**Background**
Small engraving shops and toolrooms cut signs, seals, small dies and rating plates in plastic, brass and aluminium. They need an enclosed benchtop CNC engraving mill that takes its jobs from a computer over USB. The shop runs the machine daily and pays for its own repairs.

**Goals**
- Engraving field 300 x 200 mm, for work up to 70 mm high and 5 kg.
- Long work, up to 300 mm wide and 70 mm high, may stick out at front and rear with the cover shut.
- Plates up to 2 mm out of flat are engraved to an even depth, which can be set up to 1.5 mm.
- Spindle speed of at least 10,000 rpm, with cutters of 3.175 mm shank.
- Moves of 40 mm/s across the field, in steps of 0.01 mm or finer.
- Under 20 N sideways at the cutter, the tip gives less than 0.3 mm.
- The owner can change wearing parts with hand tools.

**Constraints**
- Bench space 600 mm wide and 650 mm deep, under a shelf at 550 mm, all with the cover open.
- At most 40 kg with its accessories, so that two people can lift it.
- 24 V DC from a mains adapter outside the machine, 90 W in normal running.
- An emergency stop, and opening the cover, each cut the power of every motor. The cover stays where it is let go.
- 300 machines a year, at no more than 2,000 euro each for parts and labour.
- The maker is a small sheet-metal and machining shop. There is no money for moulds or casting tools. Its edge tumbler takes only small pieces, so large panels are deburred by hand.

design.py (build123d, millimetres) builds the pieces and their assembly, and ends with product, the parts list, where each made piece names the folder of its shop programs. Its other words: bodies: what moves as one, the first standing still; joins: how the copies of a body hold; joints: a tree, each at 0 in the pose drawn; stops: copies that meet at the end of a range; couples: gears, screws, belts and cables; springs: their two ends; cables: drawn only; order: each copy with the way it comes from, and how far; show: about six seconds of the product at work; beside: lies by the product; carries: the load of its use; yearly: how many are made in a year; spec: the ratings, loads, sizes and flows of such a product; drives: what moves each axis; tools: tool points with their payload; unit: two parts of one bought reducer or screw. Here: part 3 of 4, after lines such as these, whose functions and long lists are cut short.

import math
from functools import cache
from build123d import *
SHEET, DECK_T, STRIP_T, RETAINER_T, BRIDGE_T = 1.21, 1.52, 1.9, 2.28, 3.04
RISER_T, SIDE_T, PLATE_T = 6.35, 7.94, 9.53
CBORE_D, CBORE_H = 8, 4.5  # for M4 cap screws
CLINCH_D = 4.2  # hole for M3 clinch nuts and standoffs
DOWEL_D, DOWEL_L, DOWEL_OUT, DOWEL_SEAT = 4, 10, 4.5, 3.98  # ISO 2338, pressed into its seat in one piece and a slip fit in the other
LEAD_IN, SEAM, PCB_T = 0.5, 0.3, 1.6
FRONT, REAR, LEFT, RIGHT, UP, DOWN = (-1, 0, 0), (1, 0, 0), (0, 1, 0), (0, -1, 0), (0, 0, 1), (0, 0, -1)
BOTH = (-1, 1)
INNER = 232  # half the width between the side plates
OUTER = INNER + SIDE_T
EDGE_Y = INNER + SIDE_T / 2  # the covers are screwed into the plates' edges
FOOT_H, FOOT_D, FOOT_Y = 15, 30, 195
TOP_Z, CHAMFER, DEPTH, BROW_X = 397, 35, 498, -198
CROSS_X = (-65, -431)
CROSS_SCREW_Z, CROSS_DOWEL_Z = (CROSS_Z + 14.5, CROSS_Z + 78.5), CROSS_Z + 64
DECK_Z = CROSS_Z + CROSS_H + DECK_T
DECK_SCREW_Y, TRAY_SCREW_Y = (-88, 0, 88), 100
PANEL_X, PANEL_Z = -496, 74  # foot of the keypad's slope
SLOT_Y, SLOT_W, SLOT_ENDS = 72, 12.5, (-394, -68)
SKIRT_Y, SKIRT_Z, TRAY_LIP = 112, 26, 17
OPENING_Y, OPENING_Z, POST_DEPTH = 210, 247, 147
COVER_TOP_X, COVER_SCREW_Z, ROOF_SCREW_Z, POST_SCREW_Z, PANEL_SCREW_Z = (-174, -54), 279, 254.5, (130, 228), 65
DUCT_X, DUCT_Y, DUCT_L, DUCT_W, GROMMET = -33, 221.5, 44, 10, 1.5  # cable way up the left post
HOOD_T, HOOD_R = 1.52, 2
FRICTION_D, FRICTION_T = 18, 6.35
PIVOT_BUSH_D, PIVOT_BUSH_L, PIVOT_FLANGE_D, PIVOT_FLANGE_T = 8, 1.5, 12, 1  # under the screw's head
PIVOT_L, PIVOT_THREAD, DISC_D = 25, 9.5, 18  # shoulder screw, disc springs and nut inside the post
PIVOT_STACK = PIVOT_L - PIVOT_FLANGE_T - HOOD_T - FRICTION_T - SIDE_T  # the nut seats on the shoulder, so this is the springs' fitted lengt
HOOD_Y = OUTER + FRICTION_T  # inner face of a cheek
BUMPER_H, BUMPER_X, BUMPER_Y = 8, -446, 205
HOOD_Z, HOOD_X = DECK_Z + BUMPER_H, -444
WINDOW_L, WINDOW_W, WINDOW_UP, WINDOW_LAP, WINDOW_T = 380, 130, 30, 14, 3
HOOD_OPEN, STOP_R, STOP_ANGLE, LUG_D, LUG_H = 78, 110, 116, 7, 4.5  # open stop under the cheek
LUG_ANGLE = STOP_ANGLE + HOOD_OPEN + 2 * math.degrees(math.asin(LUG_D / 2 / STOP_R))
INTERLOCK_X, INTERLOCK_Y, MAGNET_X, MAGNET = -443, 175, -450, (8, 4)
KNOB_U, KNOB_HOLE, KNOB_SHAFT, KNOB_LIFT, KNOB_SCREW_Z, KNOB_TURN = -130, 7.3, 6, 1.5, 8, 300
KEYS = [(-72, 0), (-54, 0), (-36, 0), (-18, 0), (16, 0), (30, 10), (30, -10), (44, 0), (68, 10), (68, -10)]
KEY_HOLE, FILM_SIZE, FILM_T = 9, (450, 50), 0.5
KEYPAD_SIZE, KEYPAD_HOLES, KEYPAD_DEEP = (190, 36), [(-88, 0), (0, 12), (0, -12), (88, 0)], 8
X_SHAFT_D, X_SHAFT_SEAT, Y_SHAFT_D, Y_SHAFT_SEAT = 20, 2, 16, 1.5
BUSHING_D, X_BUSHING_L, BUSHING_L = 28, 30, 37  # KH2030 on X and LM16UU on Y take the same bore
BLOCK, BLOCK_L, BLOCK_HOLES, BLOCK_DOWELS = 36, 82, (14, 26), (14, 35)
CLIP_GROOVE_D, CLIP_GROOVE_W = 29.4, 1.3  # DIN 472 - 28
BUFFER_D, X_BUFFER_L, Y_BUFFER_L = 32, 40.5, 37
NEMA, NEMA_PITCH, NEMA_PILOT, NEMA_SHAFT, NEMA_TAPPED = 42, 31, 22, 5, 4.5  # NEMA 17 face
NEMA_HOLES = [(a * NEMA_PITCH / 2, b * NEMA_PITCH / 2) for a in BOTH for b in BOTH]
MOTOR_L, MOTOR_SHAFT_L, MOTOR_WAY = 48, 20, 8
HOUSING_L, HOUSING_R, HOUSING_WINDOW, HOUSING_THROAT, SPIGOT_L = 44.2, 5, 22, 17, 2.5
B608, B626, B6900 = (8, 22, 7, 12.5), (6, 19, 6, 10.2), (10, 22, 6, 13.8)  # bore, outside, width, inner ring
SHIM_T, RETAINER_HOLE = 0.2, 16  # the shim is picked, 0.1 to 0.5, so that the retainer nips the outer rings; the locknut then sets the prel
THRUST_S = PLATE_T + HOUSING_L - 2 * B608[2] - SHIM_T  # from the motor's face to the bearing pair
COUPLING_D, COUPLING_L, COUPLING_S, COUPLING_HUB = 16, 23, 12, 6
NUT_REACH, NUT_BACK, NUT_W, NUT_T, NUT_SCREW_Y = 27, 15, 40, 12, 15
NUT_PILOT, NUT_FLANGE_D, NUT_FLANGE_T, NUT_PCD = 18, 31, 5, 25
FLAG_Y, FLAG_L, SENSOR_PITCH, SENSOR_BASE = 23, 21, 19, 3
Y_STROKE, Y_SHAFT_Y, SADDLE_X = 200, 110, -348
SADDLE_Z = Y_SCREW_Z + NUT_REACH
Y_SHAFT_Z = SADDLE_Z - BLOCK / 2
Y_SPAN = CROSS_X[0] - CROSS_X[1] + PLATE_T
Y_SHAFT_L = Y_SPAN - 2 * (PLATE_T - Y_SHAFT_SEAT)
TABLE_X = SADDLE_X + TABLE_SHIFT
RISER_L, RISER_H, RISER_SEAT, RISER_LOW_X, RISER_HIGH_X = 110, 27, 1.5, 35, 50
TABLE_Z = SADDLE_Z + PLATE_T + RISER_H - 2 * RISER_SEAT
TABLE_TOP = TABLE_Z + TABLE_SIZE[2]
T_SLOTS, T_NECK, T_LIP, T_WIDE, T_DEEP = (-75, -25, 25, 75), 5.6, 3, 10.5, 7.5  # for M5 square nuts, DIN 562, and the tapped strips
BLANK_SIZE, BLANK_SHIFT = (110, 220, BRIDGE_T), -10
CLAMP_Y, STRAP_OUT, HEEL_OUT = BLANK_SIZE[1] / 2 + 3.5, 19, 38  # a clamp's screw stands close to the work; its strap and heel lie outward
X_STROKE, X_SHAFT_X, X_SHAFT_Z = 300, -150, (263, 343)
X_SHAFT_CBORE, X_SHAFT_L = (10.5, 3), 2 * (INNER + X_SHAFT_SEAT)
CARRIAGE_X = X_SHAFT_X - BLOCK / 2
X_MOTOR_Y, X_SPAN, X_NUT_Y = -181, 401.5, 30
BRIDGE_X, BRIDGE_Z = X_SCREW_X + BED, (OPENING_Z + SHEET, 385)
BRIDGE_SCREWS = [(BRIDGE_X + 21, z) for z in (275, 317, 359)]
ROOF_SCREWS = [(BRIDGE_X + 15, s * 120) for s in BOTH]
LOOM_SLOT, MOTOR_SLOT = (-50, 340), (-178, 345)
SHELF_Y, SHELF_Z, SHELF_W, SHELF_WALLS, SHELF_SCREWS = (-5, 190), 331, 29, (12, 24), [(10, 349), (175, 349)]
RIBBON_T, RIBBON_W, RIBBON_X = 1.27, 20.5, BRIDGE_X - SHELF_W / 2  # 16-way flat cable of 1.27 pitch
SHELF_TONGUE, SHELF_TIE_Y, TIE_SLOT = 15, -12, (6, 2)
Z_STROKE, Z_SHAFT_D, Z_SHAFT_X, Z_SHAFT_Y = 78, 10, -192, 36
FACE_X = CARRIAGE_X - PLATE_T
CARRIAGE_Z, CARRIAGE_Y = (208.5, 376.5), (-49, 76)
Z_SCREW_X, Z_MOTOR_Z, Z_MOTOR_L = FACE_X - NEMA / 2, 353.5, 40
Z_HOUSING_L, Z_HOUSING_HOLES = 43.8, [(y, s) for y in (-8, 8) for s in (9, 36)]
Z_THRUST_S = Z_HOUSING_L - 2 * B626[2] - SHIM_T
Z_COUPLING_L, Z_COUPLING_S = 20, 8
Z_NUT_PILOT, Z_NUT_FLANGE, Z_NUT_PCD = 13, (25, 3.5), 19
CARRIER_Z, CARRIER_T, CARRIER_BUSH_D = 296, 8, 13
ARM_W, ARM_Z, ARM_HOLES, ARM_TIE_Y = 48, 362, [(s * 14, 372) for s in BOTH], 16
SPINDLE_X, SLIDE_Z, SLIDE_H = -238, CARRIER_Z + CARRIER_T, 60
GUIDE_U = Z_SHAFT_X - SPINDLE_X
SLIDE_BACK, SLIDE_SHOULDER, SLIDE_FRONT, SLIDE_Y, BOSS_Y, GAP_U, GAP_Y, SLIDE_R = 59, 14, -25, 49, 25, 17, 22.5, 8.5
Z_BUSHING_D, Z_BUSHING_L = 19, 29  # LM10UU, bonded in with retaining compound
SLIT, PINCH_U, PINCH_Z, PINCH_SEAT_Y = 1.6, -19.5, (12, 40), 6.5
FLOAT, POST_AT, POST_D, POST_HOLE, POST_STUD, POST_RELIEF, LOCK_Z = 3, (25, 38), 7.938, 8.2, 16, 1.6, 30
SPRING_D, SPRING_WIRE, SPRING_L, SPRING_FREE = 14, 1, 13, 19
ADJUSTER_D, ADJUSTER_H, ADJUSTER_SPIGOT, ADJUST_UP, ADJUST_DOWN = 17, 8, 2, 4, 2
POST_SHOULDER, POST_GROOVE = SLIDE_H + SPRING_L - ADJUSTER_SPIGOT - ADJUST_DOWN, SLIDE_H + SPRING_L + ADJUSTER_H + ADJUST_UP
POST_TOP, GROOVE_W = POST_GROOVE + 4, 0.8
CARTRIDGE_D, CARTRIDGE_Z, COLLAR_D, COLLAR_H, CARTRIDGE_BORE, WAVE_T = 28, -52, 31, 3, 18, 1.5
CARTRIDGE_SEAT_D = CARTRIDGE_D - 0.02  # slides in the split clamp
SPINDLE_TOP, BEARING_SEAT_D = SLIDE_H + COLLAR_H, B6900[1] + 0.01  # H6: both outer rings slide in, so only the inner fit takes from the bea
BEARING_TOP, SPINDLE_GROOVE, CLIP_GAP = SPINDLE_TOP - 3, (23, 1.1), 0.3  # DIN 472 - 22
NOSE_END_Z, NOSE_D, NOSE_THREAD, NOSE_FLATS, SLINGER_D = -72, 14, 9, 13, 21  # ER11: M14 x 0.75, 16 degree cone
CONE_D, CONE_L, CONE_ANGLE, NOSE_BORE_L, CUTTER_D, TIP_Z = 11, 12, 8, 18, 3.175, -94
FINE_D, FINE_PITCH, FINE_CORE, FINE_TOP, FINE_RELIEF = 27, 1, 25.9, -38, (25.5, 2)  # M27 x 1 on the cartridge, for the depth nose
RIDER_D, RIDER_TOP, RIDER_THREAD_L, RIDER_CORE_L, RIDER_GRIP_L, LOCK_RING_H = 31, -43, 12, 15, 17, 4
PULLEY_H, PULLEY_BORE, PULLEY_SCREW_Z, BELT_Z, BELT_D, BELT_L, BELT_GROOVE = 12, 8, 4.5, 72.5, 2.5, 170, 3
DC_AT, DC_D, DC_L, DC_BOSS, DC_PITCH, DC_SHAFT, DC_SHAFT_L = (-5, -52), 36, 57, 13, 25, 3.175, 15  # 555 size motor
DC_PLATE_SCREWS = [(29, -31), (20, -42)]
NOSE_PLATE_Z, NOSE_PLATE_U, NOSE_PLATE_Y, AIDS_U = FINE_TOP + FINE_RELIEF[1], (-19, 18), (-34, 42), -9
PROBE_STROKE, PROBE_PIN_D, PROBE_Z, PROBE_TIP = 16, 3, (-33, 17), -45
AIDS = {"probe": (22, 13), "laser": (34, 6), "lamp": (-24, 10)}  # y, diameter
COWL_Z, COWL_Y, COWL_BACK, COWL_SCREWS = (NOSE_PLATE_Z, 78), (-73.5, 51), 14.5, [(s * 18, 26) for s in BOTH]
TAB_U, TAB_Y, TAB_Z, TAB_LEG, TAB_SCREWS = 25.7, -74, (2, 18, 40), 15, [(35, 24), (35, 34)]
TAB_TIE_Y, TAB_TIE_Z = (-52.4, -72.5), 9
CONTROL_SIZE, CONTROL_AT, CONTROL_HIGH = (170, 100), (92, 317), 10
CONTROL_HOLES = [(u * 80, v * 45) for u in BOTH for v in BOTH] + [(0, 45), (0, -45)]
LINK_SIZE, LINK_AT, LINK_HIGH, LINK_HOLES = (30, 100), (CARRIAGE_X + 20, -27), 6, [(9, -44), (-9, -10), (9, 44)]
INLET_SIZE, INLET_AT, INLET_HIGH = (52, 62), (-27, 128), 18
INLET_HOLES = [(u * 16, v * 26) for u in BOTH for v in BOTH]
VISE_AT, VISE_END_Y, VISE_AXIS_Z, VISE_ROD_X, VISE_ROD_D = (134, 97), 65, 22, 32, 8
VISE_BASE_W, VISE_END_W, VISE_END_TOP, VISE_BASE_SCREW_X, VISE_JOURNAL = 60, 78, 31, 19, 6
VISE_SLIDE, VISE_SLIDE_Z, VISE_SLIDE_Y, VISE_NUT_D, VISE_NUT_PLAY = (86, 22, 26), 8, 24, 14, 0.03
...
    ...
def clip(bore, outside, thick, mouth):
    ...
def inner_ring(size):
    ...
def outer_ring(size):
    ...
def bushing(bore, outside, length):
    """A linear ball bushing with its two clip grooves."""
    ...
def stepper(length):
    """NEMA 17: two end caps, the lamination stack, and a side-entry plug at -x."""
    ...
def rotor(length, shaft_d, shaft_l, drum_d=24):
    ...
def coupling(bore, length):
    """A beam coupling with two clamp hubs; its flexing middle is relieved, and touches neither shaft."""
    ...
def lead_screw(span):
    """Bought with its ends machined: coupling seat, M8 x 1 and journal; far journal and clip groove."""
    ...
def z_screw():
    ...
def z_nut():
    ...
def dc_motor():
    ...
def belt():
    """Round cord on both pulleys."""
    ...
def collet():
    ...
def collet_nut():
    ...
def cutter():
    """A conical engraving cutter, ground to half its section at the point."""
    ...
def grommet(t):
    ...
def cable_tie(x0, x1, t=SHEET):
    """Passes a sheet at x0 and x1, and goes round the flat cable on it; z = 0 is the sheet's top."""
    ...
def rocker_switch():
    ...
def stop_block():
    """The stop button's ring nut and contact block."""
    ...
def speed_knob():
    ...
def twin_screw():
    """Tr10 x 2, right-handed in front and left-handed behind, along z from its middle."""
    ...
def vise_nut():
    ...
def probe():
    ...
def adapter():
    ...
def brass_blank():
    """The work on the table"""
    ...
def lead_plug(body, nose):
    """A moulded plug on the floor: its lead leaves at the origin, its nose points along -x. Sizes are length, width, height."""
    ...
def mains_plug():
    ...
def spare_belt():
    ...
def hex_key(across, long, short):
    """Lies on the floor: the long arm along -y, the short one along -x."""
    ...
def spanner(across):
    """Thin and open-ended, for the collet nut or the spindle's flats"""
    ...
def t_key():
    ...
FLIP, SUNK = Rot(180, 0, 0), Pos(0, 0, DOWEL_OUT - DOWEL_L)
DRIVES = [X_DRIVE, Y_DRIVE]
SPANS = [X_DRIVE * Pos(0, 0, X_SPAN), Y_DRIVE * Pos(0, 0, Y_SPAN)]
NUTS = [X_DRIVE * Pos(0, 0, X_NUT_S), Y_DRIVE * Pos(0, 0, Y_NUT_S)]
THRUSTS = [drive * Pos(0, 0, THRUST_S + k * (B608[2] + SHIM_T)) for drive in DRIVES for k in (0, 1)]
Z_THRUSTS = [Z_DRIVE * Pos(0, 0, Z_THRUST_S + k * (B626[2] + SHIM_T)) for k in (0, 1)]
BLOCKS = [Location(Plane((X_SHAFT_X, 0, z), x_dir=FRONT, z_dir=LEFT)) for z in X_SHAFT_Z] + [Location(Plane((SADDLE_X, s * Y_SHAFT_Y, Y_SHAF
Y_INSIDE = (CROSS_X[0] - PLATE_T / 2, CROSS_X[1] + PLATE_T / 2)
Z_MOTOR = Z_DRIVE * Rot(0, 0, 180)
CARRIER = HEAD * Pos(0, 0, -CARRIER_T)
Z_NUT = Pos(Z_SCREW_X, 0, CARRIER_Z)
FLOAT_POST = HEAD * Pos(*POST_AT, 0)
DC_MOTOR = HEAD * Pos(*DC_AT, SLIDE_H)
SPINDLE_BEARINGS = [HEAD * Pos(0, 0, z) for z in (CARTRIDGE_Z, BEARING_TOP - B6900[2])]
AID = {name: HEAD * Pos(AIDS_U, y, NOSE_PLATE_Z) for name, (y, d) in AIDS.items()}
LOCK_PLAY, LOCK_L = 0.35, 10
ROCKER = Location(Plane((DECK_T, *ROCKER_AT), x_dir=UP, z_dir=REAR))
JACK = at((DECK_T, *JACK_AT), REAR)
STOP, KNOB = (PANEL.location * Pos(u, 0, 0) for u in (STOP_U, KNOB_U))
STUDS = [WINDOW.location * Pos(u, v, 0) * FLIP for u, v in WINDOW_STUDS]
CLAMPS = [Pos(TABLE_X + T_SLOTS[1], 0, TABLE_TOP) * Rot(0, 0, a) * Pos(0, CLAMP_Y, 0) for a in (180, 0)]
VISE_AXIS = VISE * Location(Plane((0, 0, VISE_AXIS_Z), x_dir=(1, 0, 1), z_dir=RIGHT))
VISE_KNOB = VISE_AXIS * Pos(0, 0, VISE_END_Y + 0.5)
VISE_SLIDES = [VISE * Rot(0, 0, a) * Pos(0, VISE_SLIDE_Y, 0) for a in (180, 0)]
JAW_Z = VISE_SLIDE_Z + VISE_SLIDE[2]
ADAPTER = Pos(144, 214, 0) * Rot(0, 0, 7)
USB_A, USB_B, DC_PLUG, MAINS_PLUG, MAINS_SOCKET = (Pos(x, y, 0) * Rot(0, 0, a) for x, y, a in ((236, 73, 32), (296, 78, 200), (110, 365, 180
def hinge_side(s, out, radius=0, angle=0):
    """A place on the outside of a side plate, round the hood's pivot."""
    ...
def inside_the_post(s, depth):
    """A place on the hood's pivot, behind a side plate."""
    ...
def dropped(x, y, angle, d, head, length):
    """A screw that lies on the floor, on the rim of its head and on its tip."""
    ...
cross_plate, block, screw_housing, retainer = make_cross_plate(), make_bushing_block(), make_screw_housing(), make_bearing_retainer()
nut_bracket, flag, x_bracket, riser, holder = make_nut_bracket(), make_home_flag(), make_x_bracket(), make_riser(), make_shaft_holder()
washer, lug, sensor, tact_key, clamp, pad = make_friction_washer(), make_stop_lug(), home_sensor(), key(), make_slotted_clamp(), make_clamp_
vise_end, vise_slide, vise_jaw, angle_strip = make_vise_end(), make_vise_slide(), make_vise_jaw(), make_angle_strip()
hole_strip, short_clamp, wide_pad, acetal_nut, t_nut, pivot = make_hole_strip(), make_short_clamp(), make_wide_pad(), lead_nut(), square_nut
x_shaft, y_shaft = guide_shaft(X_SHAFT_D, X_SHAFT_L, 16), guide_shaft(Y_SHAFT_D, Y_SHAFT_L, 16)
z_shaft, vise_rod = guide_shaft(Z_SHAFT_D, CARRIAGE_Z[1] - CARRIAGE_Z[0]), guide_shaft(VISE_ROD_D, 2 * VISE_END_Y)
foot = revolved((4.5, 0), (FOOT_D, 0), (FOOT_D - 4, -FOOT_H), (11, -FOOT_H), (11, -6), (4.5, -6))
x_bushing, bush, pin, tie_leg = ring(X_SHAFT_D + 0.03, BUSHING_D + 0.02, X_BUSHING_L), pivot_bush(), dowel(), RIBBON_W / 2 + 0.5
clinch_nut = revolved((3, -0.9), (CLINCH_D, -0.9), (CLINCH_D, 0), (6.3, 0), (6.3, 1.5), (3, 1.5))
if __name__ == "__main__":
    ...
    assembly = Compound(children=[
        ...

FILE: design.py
        Location() * make_roof(),  # Roof-1
        Location() * make_post_right(),  # Post right-1
        Location() * make_post_left(),  # Post left-1
        Location() * make_deck(),  # Deck-1
        Location() * make_tray(),  # Tray-1
        *[at((x, s * (OUTER - 5), z), (0, s, 0)) * cap_screw(4, 12) for s in BOTH for x in CROSS_X for z in CROSS_SCREW_Z],  # Frame screw
        *[at((x, s * INNER, CROSS_DOWEL_Z), (0, s, 0)) * SUNK * pin for s in BOTH for x in CROSS_X],  # Dowel
        *[at((x, s * EDGE_Y, TOP_Z + SHEET)) * button_screw(3, 8) for x in COVER_TOP_X for s in BOTH],  # Top screw
        *[at((SHEET, s * EDGE_Y, z), REAR) * button_screw(3, 8) for z in (*POST_SCREW_Z, ROOF_SCREW_Z, COVER_SCREW_Z) for s in BOTH],  # Rear screw
        *[at((DECK_T, s * y, z), REAR) * button_screw(3, 8) for y, z in ((EDGE_Y, PANEL_SCREW_Z), (SKIRT_Y, SKIRT_Z)) for s in BOTH],  # Panel screw
        *[at((PANEL_X, s * SKIRT_Y, SKIRT_Z), FRONT) * button_screw(3, 8) for s in BOTH],  # Front screw
        *[at((x, y, DECK_Z)) * button_screw(3, 8) for x in CROSS_X for y in DECK_SCREW_Y],  # Deck screw
        *[at((x, y, OPENING_Z), DOWN) * button_screw(3, 6) for x, y in ROOF_SCREWS],  # Roof screw
        *[at((x, s * SKIRT_Y, SKIRT_Z), way) * clinch_nut for x, way in ((-DECK_T, FRONT), (TRAY_FRONT + DECK_T, REAR)) for s in BOTH],  # Clinch nut
        *[at(p, DOWN) * clinch_nut for p in sensor_holes(Y_SENSOR, -DECK_T)],  # Clinch nut
        *[at((x, s * TRAY_SCREW_Y, FOOT_H), DOWN) * button_screw(4, 10) for x in CROSS_X for s in BOTH],  # Tray screw
        *[Pos(x, s * FOOT_Y, FOOT_H) * foot for x in CROSS_X for s in BOTH],  # Foot
        *[at((x, s * FOOT_Y, FOOT_H - 6), DOWN) * cap_screw(4, 16) for x in CROSS_X for s in BOTH],  # Foot screw
        *[Pos(DUCT_X, DUCT_Y, z) * grommet(DECK_T) for z in (DECK_Z - DECK_T, OPENING_Z)],  # Duct grommet
        # hood
        Location() * make_hood_shell(),  # Hood shell-1
        Pos(0, -HOOD_Y, 0) * make_hood_cheek_right(),  # Hood cheek right-1
        Pos(0, HOOD_Y, 0) * make_hood_cheek_left(),  # Hood cheek left-1
        *[hinge_side(s, FRICTION_T, STOP_R, LUG_ANGLE) * FLIP * lug for s in BOTH],  # Stop lug
        WINDOW.location * Pos(0, 0, -HOOD_T - WINDOW_T) * make_window(),  # Window-1
        *[place * ring(0, 3, 10) for place in STUDS],  # Window stud
        *[place * Pos(0, 0, HOOD_T + WINDOW_T) * ring(3.2, 7, 0.5) for place in STUDS],  # Window washer
        *[place * Pos(0, 0, HOOD_T + WINDOW_T + 0.5) * nylon_nut(3, 5.5, 2.4, 4) for place in STUDS],  # Window nut
        *[Pos(MAGNET_X, s * INTERLOCK_Y, HOOD_Z - MAGNET[1]) * ring(0, *MAGNET) for s in BOTH],  # Hood magnet
        *[hinge_side(s, 0) * washer for s in BOTH],  # Friction washer
        *[hinge_side(s, FRICTION_T + HOOD_T) * bush for s in BOTH],  # Pivot bush
        *[hinge_side(s, FRICTION_T + HOOD_T + PIVOT_FLANGE_T) * pivot for s in BOTH],  # Pivot screw
        *[inside_the_post(s, 0) * ring(6.2, DISC_D, PIVOT_STACK) for s in BOTH],  # Pivot spring
        *[inside_the_post(s, PIVOT_STACK) * ring(5.3, 10, 1) for s in BOTH],  # Pivot washer
        *[inside_the_post(s, PIVOT_STACK + 1) * nylon_nut(5, 8, 4.7, 6.2) for s in BOTH],  # Pivot nut
        *[hinge_side(s, 0, STOP_R, STOP_ANGLE) * cap_screw(4, 6) for s in BOTH],  # Stop screw
        *[at((BUMPER_X, s * BUMPER_Y, DECK_Z), DOWN) * revolved((0, 0), (8, 0), (6.7, -BUMPER_H), (0, -BUMPER_H)) for s in BOTH],  # Bumper
        *[Pos(INTERLOCK_X, s * INTERLOCK_Y, DECK_Z) * revolved((0, -20), (6, -20), (6, 0), (9, 0), (9, 2), (0, 2)) for s in BOTH],  # Hood switch
        *[Pos(INTERLOCK_X, s * INTERLOCK_Y, DECK_Z - DECK_T - 3) * nut(6, 10, 3) for s in BOTH],  # Hood switch nut
        # controls and boards
        PANEL.location * make_keypad_film(),  # Keypad film-1
        STOP * Pos(0, 0, FILM_T) * revolved((0, -12), (22, -12), (22, 0), (29, 0), (29, 6), (18, 6), (18, 11), (33, 11), (33, 17), (27, 20), (0, 21)),  # Stop button-1
        STOP * Pos(0, 0, -DECK_T) * stop_block(),  # Stop contact block-1
        KNOB * Pos(0, 0, -DECK_T) * revolved((0, -9), (16, -9), (16, 0), (7, 0), (7, 6), (KNOB_SHAFT + 0.06, 6), (KNOB_SHAFT + 0.06, -4), (0, -4)),  # Speed control-1
        KNOB * Pos(0, 0, -DECK_T) * revolved((0, -4), (KNOB_SHAFT, -4), (KNOB_SHAFT, 15), (0, 15)),  # Speed control shaft-1
        KNOB * Pos(0, 0, FILM_T) * nut(7, 10, 2),  # Speed control nut-1
        KNOB * Pos(0, 0, KNOB_LIFT) * speed_knob(),  # Speed knob-1
        KNOB * at((KNOB_SHAFT / 2 + 5, 0, KNOB_LIFT + KNOB_SCREW_Z), REAR) * set_screw(3, 5),  # Speed knob screw-1
        KEYPAD * make_keypad_board(),  # Keypad board-1
        *[KEYPAD * Pos(u, v, PCB_T) * tact_key for u, v in KEYS],  # Key
        *[KEYPAD * Pos(u, v, PCB_T + KEYPAD_DEEP) * FLIP * ring(3, CLINCH_D, KEYPAD_DEEP) for u, v in KEYPAD_HOLES],  # Keypad standoff
        *[KEYPAD * Pos(u, v, 0) * FLIP * button_screw(3, 6) for u, v in KEYPAD_HOLES],  # Keypad screw
        INLET * make_inlet_board(),  # Inlet board-1
        *[at(p) * ring(3, CLINCH_D, INLET_HIGH) for p in INLET_POSTS],  # Inlet standoff
        *[INLET * Pos(u, v, PCB_T) * button_screw(3, 6) for u, v in INLET_HOLES],  # Inlet screw
        CONTROL * make_controller_board(),  # Controller board-1
        *[at(p, REAR) * ring(3, CLINCH_D, CONTROL_HIGH) for p in CONTROL_POSTS],  # Controller standoff
        *[CONTROL * Pos(u, v, PCB_T) * button_screw(3, 6) for u, v in CONTROL_HOLES],  # Controller screw
        ROCKER * rocker_switch(),  # Power switch-1
        JACK * revolved((0, -13), (6.5, -13), (6.5, -8), (8, -8), (8, 0), (10, 0), (10, 2), (5.7, 2), (5.7, -7), (0, -7)),  # Power jack-1
        JACK * Pos(0, 0, -DECK_T - 4) * nut(8, 13, 4),  # Jack nut-1
        *[place * sensor for place in (X_SENSOR, Y_SENSOR, Z_SENSOR)],  # Home sensor
        *[place * Pos(0, s * SENSOR_PITCH / 2, SENSOR_BASE) * button_screw(3, 8) for place in (X_SENSOR, Y_SENSOR, Z_SENSOR) for s in BOTH],  # Sensor screw
        # frame and guides
        *[place * cross_plate for place in (Y_DRIVE, SPANS[1] * FLIP)],  # Cross plate
        Location() * make_bridge(),  # Bridge-1
        *[at((x, s * (INNER - BRIDGE_T), z), (0, -s, 0)) * cap_screw(3, 8) for s in BOTH for x, z in BRIDGE_SCREWS],  # Bridge screw
        *[Location(Plane((BRIDGE_X, y, z), x_dir=LEFT, z_dir=REAR)) * grommet(BRIDGE_T) for y, z in (LOOM_SLOT, MOTOR_SLOT)],  # Bridge grommet
        Location() * make_loom_shelf(),  # Loom shelf-1
        *[at((BRIDGE_X - SHEET, y, z), FRONT) * button_screw(3, 6) for y, z in SHELF_SCREWS],  # Shelf screw
        *[place * x_bracket for place in X_BRACKETS],  # X bracket
        *[at(p, REAR) * cap_screw(4, 12) for p in BRACKET_SCREWS],  # X bracket screw
        *[at((X_SHAFT_X, -INNER - X_SHAFT_SEAT, z), LEFT) * x_shaft for z in X_SHAFT_Z],  # X shaft
        *[at((X_SHAFT_X, s * (OUTER - X_SHAFT_CBORE[1]), z), (0, s, 0)) * button_screw(5, 16) for s in BOTH for z in X_SHAFT_Z],  # X shaft screw
        *[at((Y_INSIDE[0] + Y_SHAFT_SEAT, s * Y_SHAFT_Y, Y_SHAFT_Z), FRONT) * y_shaft for s in BOTH],  # Y shaft
        *[at((x + way[0] * PLATE_T / 2, s * Y_SHAFT_Y, Y_SHAFT_Z), way) * button_screw(5, 20) for x, way in zip(CROSS_X, (REAR, FRONT)) for s in BOTH],  # Y shaft screw
        *[at((X_SHAFT_X, s * INNER, X_SHAFT_Z[1]), (0, -s, 0)) * ring(0.97 * X_SHAFT_D, BUFFER_D, X_BUFFER_L) for s in BOTH],  # X buffer
        *[at((x, Y_SHAFT_Y, Y_SHAFT_Z), way) * ring(0.97 * Y_SHAFT_D, BUFFER_D, Y_BUFFER_L) for x, way in zip(Y_INSIDE, (FRONT, REAR))],  # Y buffer
        *[place * block for place in BLOCKS],  # Bushing block
        *[place * Pos(0, 0, z) * x_bushing for place in BLOCKS[:2] for z in (-BLOCK_L / 2, BLOCK_L / 2 - X_BUSHING_L)],  # X bushing
        *[place * Pos(0, 0, z) * bushing(Y_SHAFT_D, BUSHING_D, BUSHING_L) for place in BLOCKS[2:] for z in (-BUSHING_L, 0)],  # Bushing

        *[place * Pos(0, 0, z) * clip(24.6, CLIP_GROOVE_D, 1.2, 6) for place in BLOCKS[2:] for z in (-BUSHING_L - 1.2, BUSHING_L)],  # Circlip
        *[at((FACE_X + CBORE_H, y, z), FRONT) * cap_screw(4, 12) for y, z in X_BLOCK_SCREWS],  # Block screw
        *[at((SADDLE_X + x, y, SADDLE_Z + PLATE_T - CBORE_H)) * cap_screw(4, 12) for x, y in Y_BLOCK_SCREWS],  # Block screw
        *[at((CARRIAGE_X, y, z), REAR) * SUNK * pin for y, z in CARRIAGE_DOWELS[:2]],  # Dowel
        *[at((FACE_X, y, z), FRONT) * SUNK * pin for y, z in CARRIAGE_DOWELS[2:]],  # Dowel
        *[at((SADDLE_X + x, y, SADDLE_Z), DOWN) * SUNK * pin for x, y in SADDLE_DOWELS],  # Dowel
        # X and Y drives: the first copies are X's
        *[place * stepper(MOTOR_L) for place in MOTORS],  # Stepper
        *[drive * rotor(MOTOR_L, NEMA_SHAFT, MOTOR_SHAFT_L) for drive in DRIVES],  # Stepper rotor
        *[drive * Pos(0, 0, PLATE_T) * screw_housing for drive in DRIVES],  # Screw housing
        *[drive * Pos(0, 0, COUPLING_S) * coupling(6, COUPLING_L) for drive in DRIVES],  # Coupling
        *[drive * Pos(0, 0, THRUST_S - 4) * nut(8, 13, 4) for drive in DRIVES],  # Locknut
        *[place * inner_ring(B608) for place in THRUSTS + [end * Pos(0, 0, -B608[2]) for end in SPANS]],  # Screw bearing inner
        *[place * outer_ring(B608) for place in THRUSTS + [end * Pos(0, 0, -B608[2]) for end in SPANS]],  # Screw bearing outer
        *[place * Pos(0, 0, B608[2]) * ring(16, B608[1] - 0.1, SHIM_T) for place in THRUSTS[::2]],  # Preload shim
        *[drive * Pos(0, 0, s) * retainer for drive, s in zip([*DRIVES, Z_DRIVE], [PLATE_T + HOUSING_L] * 2 + [Z_HOUSING_L])],  # Bearing retainer
        *[drive * Pos(x, y, PLATE_T + HOUSING_L + RETAINER_T) * cap_screw(3, 60) for drive in DRIVES for x, y in NEMA_HOLES],  # Motor screw
        *[end * clip(6, 12, 0.7, 5) for end in SPANS],  # Screw clip
        X_DRIVE * lead_screw(X_SPAN),  # X screw-1
        Y_DRIVE * lead_screw(Y_SPAN),  # Y screw-1
        NUTS[0] * acetal_nut,  # X nut-1
        NUTS[1] * acetal_nut,  # Y nut-1
        *[place * nut_bracket for place in NUTS],  # Nut bracket
        *[place * Pos(x, y, NUT_T + NUT_FLANGE_T) * cap_screw(3, 12) for place in NUTS for x, y in circle_of_four(NUT_PCD)],  # Nut screw
        *[place * Pos(-NUT_BACK, 0, 0) * flag for place in NUTS],  # Home flag
        *[place * at((-NUT_BACK - SHEET, s * NUT_SCREW_Y, NUT_T / 2), FRONT) * cap_screw(4, 50) for place in NUTS for s in BOTH],  # Nut bracket screw
        # table
        Pos(SADDLE_X, 0, SADDLE_Z) * make_saddle(),  # Saddle-1
        *[Pos(TABLE_X, s * SLOT_Y, SADDLE_Z + PLATE_T - RISER_SEAT) * riser for s in BOTH],  # Riser
        *[at((SADDLE_X + x, y, SADDLE_Z), DOWN) * cap_screw(4, 16) for x, y in RISER_SCREWS],  # Riser screw
        Pos(TABLE_X, 0, TABLE_Z) * make_table(),  # Table-1
        *[at((TABLE_X + x, y, TABLE_TOP - 5.5)) * cap_screw(4, 16) for x, y in TABLE_SCREWS],  # Table screw
        Pos(TABLE_X + BLANK_SHIFT, 0, TABLE_TOP) * brass_blank(),  # Brass blank-1
        *[place * Pos(0, STRAP_OUT, BRIDGE_T) * clamp for place in CLAMPS],  # Slotted clamp
        *[place * Pos(0, HEEL_OUT, 0) * Rot(0, 0, 90) * pad for place in CLAMPS],  # Clamp pad
        *[place * Pos(0, 0, -T_LIP - 2.7) * t_nut for place in CLAMPS],  # Slot nut
        *[place * Pos(0, 0, 2 * BRIDGE_T) * button_screw(5, 12) for place in CLAMPS],  # Clamp screw
        # carriage and Z drive
        Pos(CARRIAGE_X, 0, 0) * make_carriage_plate(),  # Carriage plate-1
        Pos(CARRIAGE_X, 0, 0) * make_cable_arm(),  # Cable arm-1
        *[at((CARRIAGE_X + STRIP_T, y, z), REAR) * button_screw(3, 8) for y, z in ARM_HOLES],  # Arm screw
        *[at(p) * ring(3, CLINCH_D, LINK_HIGH) for p in LINK_POSTS],  # Carriage standoff
        LINK * make_carriage_board(),  # Carriage board-1
        *[LINK * Pos(u, v, PCB_T) * button_screw(3, 6) for u, v in LINK_HOLES],  # Carriage board screw
        Pos(RIBBON_X, ARM_TIE_Y, ARM_Z + STRIP_T) * cable_tie(-tie_leg, tie_leg, STRIP_T),  # Cable tie-1
        Pos(RIBBON_X, SHELF_TIE_Y, SHELF_Z + SHEET) * cable_tie(-tie_leg, tie_leg),  # Shelf tie-1
        *[Pos(Z_SHAFT_X, y, z) * holder for y, z in HOLDERS],  # Shaft holder
        *[at((CARRIAGE_X, y, z), REAR) * cap_screw(4, 16) for y, z in HOLDER_SCREWS],  # Holder screw
        *[at((Z_SHAFT_X - Z_SHAFT_D / 2 - 5, y, z), FRONT) * set_screw(4, 5) for y, z in HOLDERS],  # Holder set screw
        *[Pos(Z_SHAFT_X, s * Z_SHAFT_Y, CARRIAGE_Z[0]) * z_shaft for s in BOTH],  # Z shaft
        Z_DRIVE * make_z_housing(),  # Z housing-1
        *[at((CARRIAGE_X - CBORE_H, y, Z_MOTOR_Z - s), REAR) * cap_screw(4, 12) for y, s in Z_HOUSING_HOLES],  # Z housing screw
        Z_MOTOR * stepper(Z_MOTOR_L),  # Z stepper-1
        Z_MOTOR * rotor(Z_MOTOR_L, NEMA_SHAFT, MOTOR_SHAFT_L),  # Z stepper rotor-1
        *[Z_DRIVE * Pos(x, y, Z_HOUSING_L + RETAINER_T) * cap_screw(3, 50) for x, y in NEMA_HOLES],  # Z motor screw
        Z_DRIVE * Pos(0, 0, Z_COUPLING_S) * coupling(5, Z_COUPLING_L),  # Z coupling-1
        Z_DRIVE * Pos(0, 0, Z_THRUST_S - 3) * nut(6, 10, 3),  # Z locknut-1
        *[place * inner_ring(B626) for place in Z_THRUSTS],  # Z bearing inner
        *[place * outer_ring(B626) for place in Z_THRUSTS],  # Z bearing outer
        Z_THRUSTS[0] * Pos(0, 0, B626[2]) * ring(13, B626[1] - 0.1, SHIM_T),  # Z preload shim-1
        Z_DRIVE * z_screw(),  # Z screw-1
        Z_NUT * z_nut(),  # Z nut-1
        *[Z_NUT * at((x, y, -Z_NUT_FLANGE[1]), DOWN) * cap_screw(3, 10) for x, y in circle_of_four(Z_NUT_PCD)],  # Z nut screw
        CARRIER * make_nut_carrier(),  # Nut carrier-1
        *[CARRIER * Pos(GUIDE_U, s * Z_SHAFT_Y, 0) * ring(Z_SHAFT_D + 0.03, CARRIER_BUSH_D + 0.03, CARRIER_T) for s in BOTH],  # Carrier bush
        # floating head
        FLOAT_POST * make_float_post(),  # Float post-1
        FLOAT_POST * Pos(0, 0, SLIDE_H + FLOAT) * clip(5, 11, 0.7, 4.1),  # Float clip-1
        FLOAT_POST * Pos(0, 0, POST_GROOVE) * clip(4, 9, 0.7, 3.3),  # Adjuster clip-1
        FLOAT_POST * Pos(0, 0, -CARRIER_T) * FLIP * nylon_nut(5, 8, 4.7, 6.2),  # Float post nut-1
        FLOAT_POST * Pos(0, 0, SLIDE_H) * make_float_spring(),  # Float spring-1
        FLOAT_POST * Pos(0, 0, SLIDE_H + SPRING_L) * make_pressure_adjuster(),  # Pressure adjuster-1
        FLOAT_POST * at((0, POST_D / 2 + LOCK_PLAY + LOCK_L, LOCK_Z), LEFT) * revolved(*shank(4, LOCK_L), (8, 0), (8, 6), (16, 6), (16, 9.5), (0, 9.5)),  # Float lock-1
        HEAD * make_z_slide(),  # Z slide-1
        *[HEAD * Pos(GUIDE_U, s * Z_SHAFT_Y, SLIDE_H - k * Z_BUSHING_L) * bushing(Z_SHAFT_D, Z_BUSHING_D, Z_BUSHING_L) for k in (2, 1) for s in BOTH],  # Z bushing
        *[HEAD * at((PINCH_U, PINCH_SEAT_Y, z), LEFT) * cap_screw(4, 16) for z in PINCH_Z],  # Pinch screw
        HEAD * make_spindle_cartridge(),  # Spindle cartridge-1
        *[place * inner_ring(B6900) for place in SPINDLE_BEARINGS],  # Spindle bearing inner
        *[place * outer_ring(B6900) for place in SPINDLE_BEARINGS],  # Spindle bearing outer
        SPINDLE_BEARINGS[1] * Pos(0, 0, -WAVE_T) * ring(16, B6900[1] - 0.3, WAVE_T),  # Preload spring-1
        HEAD * Pos(0, 0, BEARING_TOP + CLIP_GAP) * clip(18.8, SPINDLE_GROOVE[0], 1, 5),  # Spindle circlip-1
        HEAD * make_spindle_shaft(),  # Spindle shaft-1
        HEAD * make_bearing_spacer(),  # Bearing spacer-1
        HEAD * Pos(0, 0, NOSE_END_Z) * collet(),  # Collet-1
        HEAD * Pos(0, 0, NOSE_END_Z) * collet_nut(),  # Collet nut-1
        HEAD * Pos(0, 0, TIP_Z) * cutter(),  # Cutter-1
        HEAD * make_depth_nose(),  # Depth nose-1
        HEAD * Pos(0, 0, RIDER_TOP) * make_nose_lock_ring(),  # Nose lock ring-1
        HEAD * Pos(0, 0, SPINDLE_TOP) * make_spindle_pulley(),  # Spindle pulley-1
        HEAD * Pos(*DC_AT, SPINDLE_TOP) * make_motor_pulley(),  # Motor pulley-1
        *[HEAD * at((u - flat - 4, y, SPINDLE_TOP + PULLEY_SCREW_Z), FRONT) * set_screw(3, 4) for (u, y), flat in (((0, 0), PULLEY_BORE / 2 - 0.5), (DC_AT, DC_SHAFT / 2 - 0.4))],  # Pulley screw
        HEAD * Pos(0, 0, BELT_Z) * belt(),  # Belt-1
        HEAD * Pos(0, 0, SLIDE_H) * make_motor_plate(),  # Motor plate-1
        *[HEAD * Pos(u, y, SLIDE_H + BRIDGE_T) * button_screw(4, 10) for u, y in DC_PLATE_SCREWS],  # Motor plate screw
        DC_MOTOR * dc_motor(),  # Spindle motor-1
        DC_MOTOR * rotor(DC_L, DC_SHAFT, DC_SHAFT_L),  # Spindle motor rotor-1
        *[DC_MOTOR * Pos(s * DC_PITCH / 2, 0, BRIDGE_T) * button_screw(3, 6) for s in BOTH],  # Spindle motor screw
        HEAD * Pos(0, 0, NOSE_PLATE_Z) * make_nose_plate(),  # Nose plate-1
        HEAD * at((-CARTRIDGE_SEAT_D / 2 - 5, 0, NOSE_PLATE_Z + PLATE_T / 2), FRONT) * set_screw(4, 5),  # Nose plate screw-1
        AID["probe"] * probe(),  # Probe-1
        AID["probe"] * revolved((0, PROBE_TIP), (PROBE_PIN_D, PROBE_TIP + 2), (PROBE_PIN_D, PROBE_Z[1] - 10), (0, PROBE_Z[1] - 10)),  # Probe pin-1
        AID["laser"] * revolved((0, -5), (3, -5), (3, -6), (6, -6), (6, 16), (0, 16)),  # Laser-1
        AID["lamp"] * revolved((0, -6), (6, -5), (10, -2), (10, 16), (0, 16)),  # Lamp-1
        *[AID[name] * at((-d / 2 - 4, 0, PLATE_T / 2), FRONT) * set_screw(3, 4) for name, (y, d) in AIDS.items()],  # Aid screw
        HEAD * make_cable_tab(),  # Cable tab-1
        *[HEAD * at((u, -SLIDE_Y - SHEET, z), RIGHT) * button_screw(3, 6) for u, z in TAB_SCREWS],  # Tab screw
        HEAD * Location(Plane((TAB_U, 0, TAB_TIE_Z), x_dir=LEFT, z_dir=FRONT)) * cable_tie(*TAB_TIE_Y[::-1]),  # Tab tie-1
        HEAD * make_head_cover(),  # Head cover-1
        *[HEAD * at((SLIDE_FRONT - SHEET, y, z), FRONT) * button_screw(3, 8) for y, z in COWL_SCREWS],  # Head cover screw
        # vise
        VISE * make_vise_base(),  # Vise base-1
        *[VISE * Rot(0, 0, a) * Location(Plane((0, VISE_END_Y, VISE_AXIS_Z), x_dir=REAR, z_dir=RIGHT)) * vise_end for a in (180, 0)],  # Vise end
        *[VISE * Pos(x, y, VISE_END_TOP) * button_screw(3, 30) for x, y in VISE_END_SCREWS],  # Vise base screw
        *[VISE * at((s * VISE_ROD_X, -VISE_END_Y, VISE_AXIS_Z), LEFT) * vise_rod for s in BOTH],  # Vise rod
        *[place * vise_slide for place in VISE_SLIDES],  # Vise slide
        *[place * at((0, -VISE_SLIDE[1] / 2, VISE_AXIS_Z), LEFT) * vise_nut() for place in VISE_SLIDES],  # Vise nut
        *[place * Pos(0, 0, VISE_AXIS_Z + (VISE_NUT_D - VISE_NUT_PLAY) / 2 + 4) * set_screw(4, 4) for place in VISE_SLIDES],  # Vise nut screw
        *[place * Pos(0, 0, JAW_Z) * vise_jaw for place in VISE_SLIDES],  # Vise jaw
        *[place * Pos(s * JAW_SCREW_X, 0, JAW_Z + JAW_H - CBORE_H) * cap_screw(4, 16) for place in VISE_SLIDES for s in BOTH],  # Jaw screw
        VISE_AXIS * twin_screw(),  # Vise screw-1
        VISE_KNOB * make_vise_knob(),  # Vise knob-1
        VISE_KNOB * at((0.5 - VISE_JOURNAL / 2 - 6, 0, 4.5), FRONT) * set_screw(4, 6),  # Vise knob screw-1
        VISE_KNOB * Pos(VISE_CRANK_R, 0, VISE_KNOB_T) * make_vise_handle(),  # Vise handle-1
        # what else comes with the machine
        *[Pos(x, -143, 0) * Rot(0, 0, a) * angle_strip for x, a in ((93.5, 0), (142, 180))],  # Angle strip
        *[Pos(x, -25, 0) * Rot(0, 0, 2) * hole_strip for x in (96, 112.5)],  # Hole strip
        *[Pos(x, -21, 0) * clamp for x in (127.5, 143.5)],  # Slotted clamp
        *[Pos(x, -9, 0) * pad for x in (163.5, 181)],  # Clamp pad
        *[Pos(x, -41, 0) * Rot(0, 0, 8) * wide_pad for x in (167, 189)],  # Wide pad
        *[Pos(x, -7, 0) * Rot(0, 0, 7) * short_clamp for x in (212, 231.5, 251)],  # Short clamp
        *[dropped(x, y, a, 5, 8.5, 20) * cap_screw(5, 20) for x, y, a in ((170, -94, 172), (190, -84, 0), (168, -74, 175), (188, -64, 5), (208, -50, 205), (238, -29, 10), (252, -47, -5))],  # Black screw
        *[dropped(x, y, a, 5, 8.5, 16) * cap_screw(5, 16) for x, y, a in ((220, -97, 170), (240, -70, 30), (248, -86, 10), (238, -108, -5), (212, -70, 95))],  # Bright screw
        *[dropped(x, y, a, 5, 9.5, 10) * button_screw(5, 10) for x, y, a in ((180, -112, 80), (193, -137, 265), (196, -114, 100), (180, -134, 250))],  # Vise bolt
        *[Pos(117.8, y, 4) * FLIP * cap_screw(4, 6) for y in range(-166, -130, 10)],  # Small screw
        Pos(302, -54, 0) * Rot(0, 0, 8) * hex_key(4, 70, 28),  # Hex key 4-1
        Pos(294, -76, 0) * Rot(0, 0, 8) * hex_key(3, 62, 22),  # Hex key 3-1
        Pos(286, -90, 0) * Rot(0, 0, 8) * hex_key(2.5, 56, 19),  # Hex key 2.5-1
        Pos(279, -101, 0) * Rot(0, 0, 8) * hex_key(2, 50, 17),  # Hex key 2-1
        Pos(314, -23, 0) * Rot(0, 0, 18) * t_key(),  # T-handle key-1
        Pos(352, -128, 0) * spanner(17),  # Spanner 17-1
        Pos(318, -150, 0) * spanner(NOSE_FLATS),  # Spanner 13-1
        Pos(200, -181, BELT_D / 2) * spare_belt(),  # Spare belt-1
        Pos(229, -130, CUTTER_D / 2) * Rot(0, 0, -42) * Rot(0, 90, 0) * cutter(),  # Spare cutter-1
        ADAPTER * adapter(),  # Adapter-1
        DC_PLUG * lead_plug((24, 10, 10), (10, 5, 5)),  # DC plug-1
        MAINS_PLUG * mains_plug(),  # Mains plug-1
        MAINS_SOCKET * lead_plug((26, 24, 22), (16, 22, 15)),  # Mains connector-1
        USB_A * lead_plug((31, 16, 8), (12, 12, 4.5)),  # USB plug A-1
        USB_B * lead_plug((24, 12, 11), (12, 8, 7.3)),  # USB plug B-1
    ])


# ================================================================ product
def n(name, first=1, last=None):
    """The copies name-first to name-last."""
    return [f"{name}-{k}" for k in range(first, (last or first) + 1)]


def one(*names):
    return [f"{name}-1" for name in names]


def put(copies, way=None, travel=0, **more):
    return {"put": copies, **({"from": list(way), "travel": travel} if way else {}), **more}


def group(name, *steps):
    return {"group": name, "steps": list(steps)}


def back(way):
    return tuple(-v for v in way)


def thread(male, d, pitch, start, end):
    return {"male": male, "d": d, "pitch": pitch, "from": list(start), "to": list(end)}


def made(name, material, finish, **more):
    return {name: {"folder": name.lower().replace(" ", "_"), "material": material, "finish": finish, **more}}


def standard(size, *names, finish="stainless steel"):
    return {name: {"bought": size, "finish": finish} for name in names}


def unit(name, sold_as, material, finish, grams, **more):
    return {name: {"bought": sold_as, "material": material, "finish": finish, "grams": grams, **more}}


ALLOY, SHEET_ALLOY, MILD, TURNING = "aluminium 6061-T6", "aluminium 5052-H32", "steel DC01", "free-cutting steel 11SMnPb30"
GREY, IVORY, BLUE = "#b4bac2 paint", "#deddd2 paint", "#0a3ea0 paint"
BLACK, BLACK_ALLOY, CLEAR_ALLOY, ZINC = "blackened steel", "#1a1a1c anodised", "anodised aluminium", "zinc steel"
STEPPER_THREADS = [thread(False, 3, 0.5, (x, y, 0), (x, y, -NEMA_TAPPED)) for x, y in NEMA_HOLES]
STEPPER = f"stepper motor NEMA 17, 48 mm, shaft 5 x {MOTOR_SHAFT_L}, 1.8 deg, 1.5 A, 0.5 N m"
Z_STEPPER = f"stepper motor NEMA 17, 40 mm, shaft 5 x {MOTOR_SHAFT_L}, 1.8 deg, 1.2 A, 0.4 N m"
DC = "DC motor 555, 24 V 38 W, 8000 rpm"
X_SET, Y_SET = (f"lead screw Tr12x8 (P2) for {axis}, ends machined, with acetal anti-backlash nut" for axis in "XY")
Z_SET, VISE_SET = "lead screw Tr10x2, end machined, with acetal nut", "twin lead screw Tr10x2, right and left hand, with two flanged bronze nuts"
PROBE = f"solenoid touch probe 13 x 50 with return spring, {PROBE_STROKE} mm stroke, 24 V 2 W"
POT = "potentiometer 16 mm, 10 kohm"
STOP_SET = "emergency stop button 22 mm, 2 NC 24 V 6 A"
LOCKNUT_THREAD = [thread(True, 8, 1, (0, 0, THRUST_S - 4.5), (0, 0, THRUST_S + 1.5))]
PANEL_IN, WINDOW_IN = tuple(-PANEL.z_dir), tuple(-WINDOW.z_dir)


def shaft_threads(length):
    return [thread(False, 5, 0.8, (0, 0, 0), (0, 0, 16)), thread(False, 5, 0.8, (0, 0, length), (0, 0, length - 16))]


PIECES = {
    **made("Side plate right", ALLOY, GREY), **made("Side plate left", ALLOY, GREY),
    **made("Top cover", MILD, IVORY), **made("Roof", MILD, IVORY), **made("Post right", MILD, IVORY), **made("Post left", MILD, IVORY),
    **made("Deck", MILD, IVORY), **made("Tray", MILD, ZINC), **made("Bridge", "mild steel S235", ZINC),
    **made("Hood shell", SHEET_ALLOY, BLUE), **made("Hood cheek right", SHEET_ALLOY, BLUE), **made("Hood cheek left", SHEET_ALLOY, BLUE), **made("Stop lug", ALLOY, BLUE),
    **made("Window", "acrylic", "clear"), **made("Friction washer", "phenolic laminate", "#8a4a22 plastic"), **made("Keypad film", "PET", "#30343a plastic"),
    **made("Cross plate", ALLOY, CLEAR_ALLOY), **made("Bushing block", ALLOY, BLACK_ALLOY), **made("Screw housing", ALLOY, CLEAR_ALLOY),
    **made("Z housing", ALLOY, CLEAR_ALLOY), **made("Bearing retainer", "mild steel S235", ZINC), **made("Nut bracket", ALLOY, CLEAR_ALLOY),
    **made("Home flag", MILD, ZINC), **made("X bracket", ALLOY, CLEAR_ALLOY), **made("Saddle", ALLOY, CLEAR_ALLOY), **made("Riser", "mild steel S235", BLACK),
    **made("Table", ALLOY, BLACK_ALLOY), **made("Carriage plate", ALLOY, BLACK_ALLOY), **made("Shaft holder", ALLOY, BLACK_ALLOY), **made("Cable arm", MILD, ZINC), **made("Loom shelf", MILD, ZINC),
    **made("Cable tab", MILD, ZINC),
    **made("Nut carrier", ALLOY, BLACK_ALLOY), **made("Z slide", ALLOY, CLEAR_ALLOY),
    **made("Float post", "stainless steel 303", "stainless steel", threads=[thread(True, 5, 0.8, (0, 0, -POST_STUD), (0, 0, 2 - CARRIER_T)), thread(True, 6, 1, (0, 0, POST_SHOULDER + POST_RELIEF), (0, 0, POST_TOP))]),
    **made("Pressure adjuster", "brass C360", "brass", threads=[thread(False, 6, 1, (0, 0, -ADJUSTER_SPIGOT), (0, 0, ADJUSTER_H))]),
    **made("Float spring", "stainless steel 304", "stainless steel"),
    **made("Spindle cartridge", TURNING, BLACK, threads=[thread(True, FINE_D, FINE_PITCH, (0, 0, CARTRIDGE_Z), (0, 0, FINE_TOP))]),
    **made("Spindle shaft", "alloy steel 42CrMo4", "steel"), **made("Bearing spacer", "mild steel S235", "steel"),
    **made("Depth nose", "stainless steel 303", "stainless steel", threads=[thread(False, FINE_D, FINE_PITCH, (0, 0, RIDER_TOP), (0, 0, RIDER_TOP - RIDER_THREAD_L))]),
    **made("Nose lock ring", "brass C360", "brass", threads=[thread(False, FINE_D, FINE_PITCH, (0, 0, 0), (0, 0, LOCK_RING_H))]),
    **made("Spindle pulley", ALLOY, CLEAR_ALLOY), **made("Motor pulley", ALLOY, CLEAR_ALLOY), **made("Motor plate", SHEET_ALLOY, CLEAR_ALLOY),
    **made("Nose plate", ALLOY, CLEAR_ALLOY), **made("Head cover", MILD, BLUE),
    **made("Controller board", "FR4", "green"), **made("Carriage board", "FR4", "green"), **made("Inlet board", "FR4", "green"), **made("Keypad board", "FR4", "green"),
    **made("Vise base", ALLOY, BLACK_ALLOY), **made("Vise end", ALLOY, BLACK_ALLOY), **made("Vise slide", ALLOY, BLACK_ALLOY), **made("Vise jaw", ALLOY, BLACK_ALLOY),
    **made("Vise knob", ALLOY, BLACK_ALLOY), **made("Vise handle", TURNING, BLACK, threads=[thread(True, 4, 0.7, (0, 0, -HANDLE_STUD), (0, 0, -HANDLE_RELIEF))]),
    **made("Angle strip", MILD, ZINC), **made("Hole strip", "mild steel S235", BLACK), **made("Slotted clamp", "alloy steel 42CrMo4", BLACK),
    **made("Short clamp", "alloy steel 42CrMo4", BLACK), **made("Clamp pad", "mild steel S235", BLACK), **made("Wide pad", "mild steel S235", BLACK),
    **standard("ISO7380 M3x6", "Roof screw", "Shelf screw", "Tab screw", "Keypad screw", "Inlet screw", "Controller screw", "Carriage board screw", "Spindle motor screw"),
    **standard("ISO7380 M3x8", "Top screw", "Rear screw", "Panel screw", "Front screw", "Deck screw", "Sensor screw", "Arm screw", "Head cover screw"),
    **standard("ISO7380 M4x10", "Tray screw", "Motor plate screw"), **standard("ISO7380 M5x16", "X shaft screw", finish=BLACK), **standard("ISO7380 M5x20", "Y shaft screw", finish=BLACK),
    **standard("ISO7380 M3x30", "Vise base screw"), **standard("ISO7380 M5x10", "Vise bolt"), **standard("ISO7380 M5x12", "Clamp screw", finish=BLACK),
    **standard("ISO4762 M3x8", "Bridge screw", finish=BLACK), **standard("ISO4762 M3x10", "Z nut screw", finish=BLACK), **standard("ISO4762 M3x12", "Nut screw", finish=BLACK),
    **standard("ISO4762 M3x50", "Z motor screw", finish=BLACK), **standard("ISO4762 M3x60", "Motor screw", finish=BLACK), **standard("ISO4762 M4x6", "Stop screw", "Small screw"),
    **standard("ISO4762 M4x12", "Frame screw", "Block screw", "X bracket screw", "Z housing screw", finish=BLACK),
    **standard("ISO4762 M4x16", "Foot screw", "Riser screw", "Table screw", "Holder screw", "Jaw screw", "Pinch screw"),
    **standard("ISO4762 M4x50", "Nut bracket screw", finish=BLACK), **standard("ISO4762 M5x16", "Bright screw"), **standard("ISO4762 M5x20", "Black screw", finish=BLACK),
    **standard("ISO4026 M3x4", "Pulley screw", "Aid screw", finish=BLACK), **standard("ISO4026 M3x5", "Speed knob screw", finish=BLACK), **standard("ISO4026 M4x4", "Vise nut screw", finish=BLACK),
    **standard("ISO4026 M4x5", "Holder set screw", "Nose plate screw", finish=BLACK), **standard("ISO4026 M4x6", "Vise knob screw", finish=BLACK),
    **standard("ISO10511 M3", "Window nut"), **standard("NYLON M3", "Window washer", finish="white plastic"), **standard("ISO7040 M5", "Float post nut", "Pivot nut"),
    **standard("ISO7089 M5", "Pivot washer"), **standard(f"ISO2338 {DOWEL_D}x{DOWEL_L}", "Dowel", finish="steel"), **standard("ISO4035 M6", "Z locknut", "Hood switch nut"), **standard("ISO4035 M8x1", "Locknut", "Jack nut"),
    **standard("DIN6799 6", "Screw clip", finish=BLACK), **standard("DIN6799 5", "Float clip", finish=BLACK), **standard("DIN6799 4", "Adjuster clip", finish=BLACK),
    **standard("CLINCH M3", "Clinch nut", finish=ZINC), **standard("STUD M3x10", "Window stud", finish=BLUE),
    **standard(f"STANDOFF M3x{KEYPAD_DEEP}", "Keypad standoff", finish=ZINC), **standard(f"STANDOFF M3x{INLET_HIGH}", "Inlet standoff", finish=ZINC),
    **standard(f"STANDOFF M3x{CONTROL_HIGH}", "Controller standoff", finish=ZINC), **standard(f"STANDOFF M3x{LINK_HIGH}", "Carriage standoff", finish=ZINC),
    **standard("BEARING 608", "Screw bearing inner", "Screw bearing outer", finish="steel"), **standard("BEARING 626", "Z bearing inner", "Z bearing outer", finish="steel"),
    **standard("BEARING 6900", "Spindle bearing inner", "Spindle bearing outer", finish="steel"),
    **standard(f"FOOT 8x{BUMPER_H}", "Bumper", finish="black rubber"), **standard("MAGNET {}x{}".format(*MAGNET), "Hood magnet", finish="nickel"),
    **standard("SWITCH rocker", "Power switch", finish="black plastic"), **standard("JACK 5.5x2.1", "Power jack", finish="nickel"),
    **unit("Foot", "rubber foot 30 x 15 with steel washer", "rubber", "black rubber", 12),
    **unit("Duct grommet", "oval grommet 44 x 10 for 1.5 mm sheet", "rubber", "black rubber", 1), **unit("Bridge grommet", "oval grommet 44 x 10 for 3 mm sheet", "rubber", "black rubber", 1),
    **unit("X buffer", "rubber buffer sleeve 20 x 32, cut to 40.5", "rubber", "black rubber", 23), **unit("Y buffer", "rubber buffer sleeve 16 x 32, cut to 37", "rubber", "black rubber", 26),
    **unit("Brass blank", "brass engraving blank 110 x 220 x 3", "brass C260", "brass", 625, prop=True),
    **{name: unit(name, "cable tie 3.6 x 100", "PA6", "black plastic", 0.4, flexible=True)[name] for name in ("Cable tie", "Shelf tie", "Tab tie")},
    **unit("Pivot spring", "ten disc springs 18 x 6.2 x 0.7, five nested pairs, 9.75 free, 900 N as fitted", "spring steel", BLACK, 12),
    **unit("Pivot screw", f"low-head shoulder screw 6 x {PIVOT_L}, M5", "stainless steel 304", "stainless steel", 8, threads=[thread(True, 5, 0.8, (0, 0, -PIVOT_L), (0, 0, -PIVOT_L - PIVOT_THREAD))]),
    **unit("Pivot bush", "flanged plain bush 6 x 8 x 2.5, flange 12 x 1", "PA6-GF30", "#3a3c3e plastic", 0.2),
    **unit("Hood switch", "reed switch M6, 24 V 0.5 A", "brass C360", "nickel", 4, threads=[thread(True, 6, 1, (0, 0, 0), (0, 0, -20))]),
    **unit("Stop button", STOP_SET, "PA6", "#d02418 plastic", 15, threads=[thread(True, 22, 1, (0, 0, 0), (0, 0, -12))]),
    **unit("Stop contact block", STOP_SET, "PA6", "black plastic", 20, threads=[thread(False, 22, 1, (0, 0, 0), (0, 0, -12))]),

    **unit("Speed control", POT, "mild steel S235", ZINC, 6, threads=[thread(True, 7, 0.75, (0, 0, 0), (0, 0, 6))]), **unit("Speed control shaft", POT, ALLOY, "aluminium", 2),
    **unit("Speed control nut", "panel nut M7 x 0.75", "brass C360", "nickel", 1, threads=[thread(False, 7, 0.75, (0, 0, 0), (0, 0, 2))]),
    **unit("Speed knob", "set-screw knob 20 mm for a 6 mm shaft", ALLOY, BLACK_ALLOY, 8, threads=[thread(False, 3, 0.5, (9, 0, KNOB_SCREW_Z), (KNOB_SHAFT / 2, 0, KNOB_SCREW_Z))]),
    **unit("Key", "tactile switch 6 x 6 with round cap, 12 V 50 mA", "PA6", "#d8dade plastic", 0.5),
    **unit("Home sensor", "fork light barrier, 5 mm slot, 5 to 24 V", "PBT-GF30", "black plastic", 3),
    **unit("X shaft", f"hardened ground shaft 20 h6 x {X_SHAFT_L}, ends tapped M5", "hardened shaft steel", "chrome", 1150, threads=shaft_threads(X_SHAFT_L)),
    **unit("X bushing", "compact linear ball bushing KH2030, sealed, 20 x 28 x 30", "bearing steel 100Cr6", "steel", 33),
    **unit("Y shaft", f"hardened ground shaft 16 h6 x {Y_SHAFT_L:.1f}, ends tapped M5", "hardened shaft steel", "chrome", 560, threads=shaft_threads(Y_SHAFT_L)),
    **unit("Z shaft", "hardened ground shaft 10 h6 x 168", "hardened shaft steel", "chrome", 103), **unit("Vise rod", "hardened ground shaft 8 h6 x 130", "hardened shaft steel", "chrome", 51),
    **unit("Bushing", "linear ball bushing LM16UU", "bearing steel 100Cr6", "steel", 69), **unit("Z bushing", "linear ball bushing LM10UU", "bearing steel 100Cr6", "steel", 30),
    **unit("Circlip", "circlip DIN 472 - 28 x 1.2", "spring steel", BLACK, 1.8, flexible=True), **unit("Carrier bush", "sintered bronze bush 10 x 13 x 8", "sintered bronze", "bronze", 3),
    **unit("Preload shim", "shim DIN 988 - 16 x 22 x 0.2", "spring steel", "steel", 0.3), **unit("Z preload shim", "shim DIN 988 - 13 x 19 x 0.2", "spring steel", "steel", 0.2),
    **unit("Spindle circlip", "circlip DIN 472 - 22 x 1", "spring steel", BLACK, 1, flexible=True),
    **unit("Preload spring", f"wave washer 16 x 22 for bearing preload, 2.8 free, 20 N at {WAVE_T}", "spring steel", BLACK, 0.4),
    **unit("Stepper", STEPPER, "mild steel S235", "black paint", 280, threads=STEPPER_THREADS), **unit("Stepper rotor", STEPPER, "mild steel S235", "steel", 90),
    **unit("Z stepper", Z_STEPPER, "mild steel S235", "black paint", 215, threads=STEPPER_THREADS), **unit("Z stepper rotor", Z_STEPPER, "mild steel S235", "steel", 70),
    **unit("Spindle motor", DC, "mild steel S235", ZINC, 140, threads=[thread(False, 3, 0.5, (s * DC_PITCH / 2, 0, 0), (s * DC_PITCH / 2, 0, -4.5)) for s in BOTH]),
    **unit("Spindle motor rotor", DC, "mild steel S235", "steel", 85),
    **unit("Coupling", "beam coupling 16 x 23, clamp hubs 5 and 6", ALLOY, "aluminium", 10), **unit("Z coupling", "beam coupling 16 x 20, clamp hubs 5 and 5", ALLOY, "aluminium", 9),
    **unit("X screw", X_SET, "stainless steel 303", "stainless steel", 265, threads=LOCKNUT_THREAD), **unit("X nut", X_SET, "acetal (POM)", "black plastic", 9),
    **unit("Y screw", Y_SET, "stainless steel 303", "stainless steel", 245, threads=LOCKNUT_THREAD), **unit("Y nut", Y_SET, "acetal (POM)", "black plastic", 9),
    **unit("Z screw", Z_SET, "stainless steel 303", "stainless steel", 54, threads=[thread(True, 6, 1, (0, 0, Z_THRUST_S - 3.5), (0, 0, Z_THRUST_S + 1.5))]),
    **unit("Z nut", Z_SET, "acetal (POM)", "black plastic", 2.5),
    **unit("Vise screw", VISE_SET, "stainless steel 303", "stainless steel", 62), **unit("Vise nut", VISE_SET, "phosphor bronze", "bronze", 18),
    **unit("Float lock", "knurled thumb screw DIN 464 - M4 x 10", "stainless steel 303", "stainless steel", 8, threads=[thread(True, 4, 0.7, (0, 0, 0), (0, 0, -LOCK_L))]),
    **unit("Collet", "spring collet ER11, clamp range 2.7 to 3.2", "spring steel", "steel", 7),
    **unit("Collet nut", "collet nut ER11 A, M14 x 0.75", "alloy steel 42CrMo4", BLACK, 13, threads=[thread(False, NOSE_D, 0.75, (0, 0, 6), (0, 0, -2.5))]),
    **{name: unit(name, "engraving cutter 3.175, 30 deg", "tool steel O1", "steel", 1.7)[name] for name in ("Cutter", "Spare cutter")},
    **{name: unit(name, f"round polyurethane belt {BELT_D} x {BELT_L}", "TPU", "#d0202a plastic", 1.5)[name] for name in ("Belt", "Spare belt")},
    **unit("Probe", PROBE, "brass C360", "brass", 32), **unit("Probe pin", PROBE, "stainless steel 303", "stainless steel", 2.5),
    **unit("Laser", "laser pointer module 6 mm, 650 nm, 5 V 0.1 W", "brass C360", "brass", 4),
    **unit("Lamp", "LED lamp 10 mm, white, 24 V 0.5 W", "PC", "clear", 4),
    **unit("Slot nut", "square nut DIN 562 - M5", "mild steel S235", ZINC, 1, threads=[thread(False, 5, 0.8, (0, 0, 0), (0, 0, 2.7))]),
    **{f"Hex key {size}": unit("", f"hex key ISO 2936 - {size}", "tool steel O1", "nickel", grams)[""] for size, grams in ((4, 10), (3, 5), (2.5, 3), (2, 2))},
    **{f"Spanner {size}": unit("", f"thin open spanner DIN 894 - {size}", "steel C45", BLACK, grams)[""] for size, grams in ((17, 42), (NOSE_FLATS, 30))},
    **unit("T-handle key", "T-handle hex key 3", "PP", "#e03a18 plastic", 35), **unit("Adapter", "mains adapter, 100 to 240 V in, 24 V 5 A out", "PC-ABS V0", "black plastic", 420),
    **unit("DC plug", "DC plug 5.5 x 2.1, 24 V 5 A", "PVC", "black plastic", 4), **unit("Mains plug", "mains plug CEE 7/7, 250 V 16 A", "PVC", "black plastic", 50),
    **unit("Mains connector", "appliance connector IEC C13, moulded on with strain relief", "PVC", "black plastic", 22),
    **unit("USB plug A", "USB plug, type A", "PVC", "#8c8a84 plastic", 6), **unit("USB plug B", "USB plug, type B", "PVC", "#8c8a84 plastic", 6),
}


def riding(k):
    """What a nut bracket and two bushing blocks bring to a moving body; k is 1 for X and 2 for Y."""
    return (n("Bushing block", 2 * k - 1, 2 * k) + n("Block screw", 8 * k - 7, 8 * k) + n("Nut bracket", k)
            + one(f"{'XY'[k - 1]} nut") + n("Nut screw", 4 * k - 3, 4 * k) + n("Home flag", k) + n("Nut bracket screw", 2 * k - 1, 2 * k))
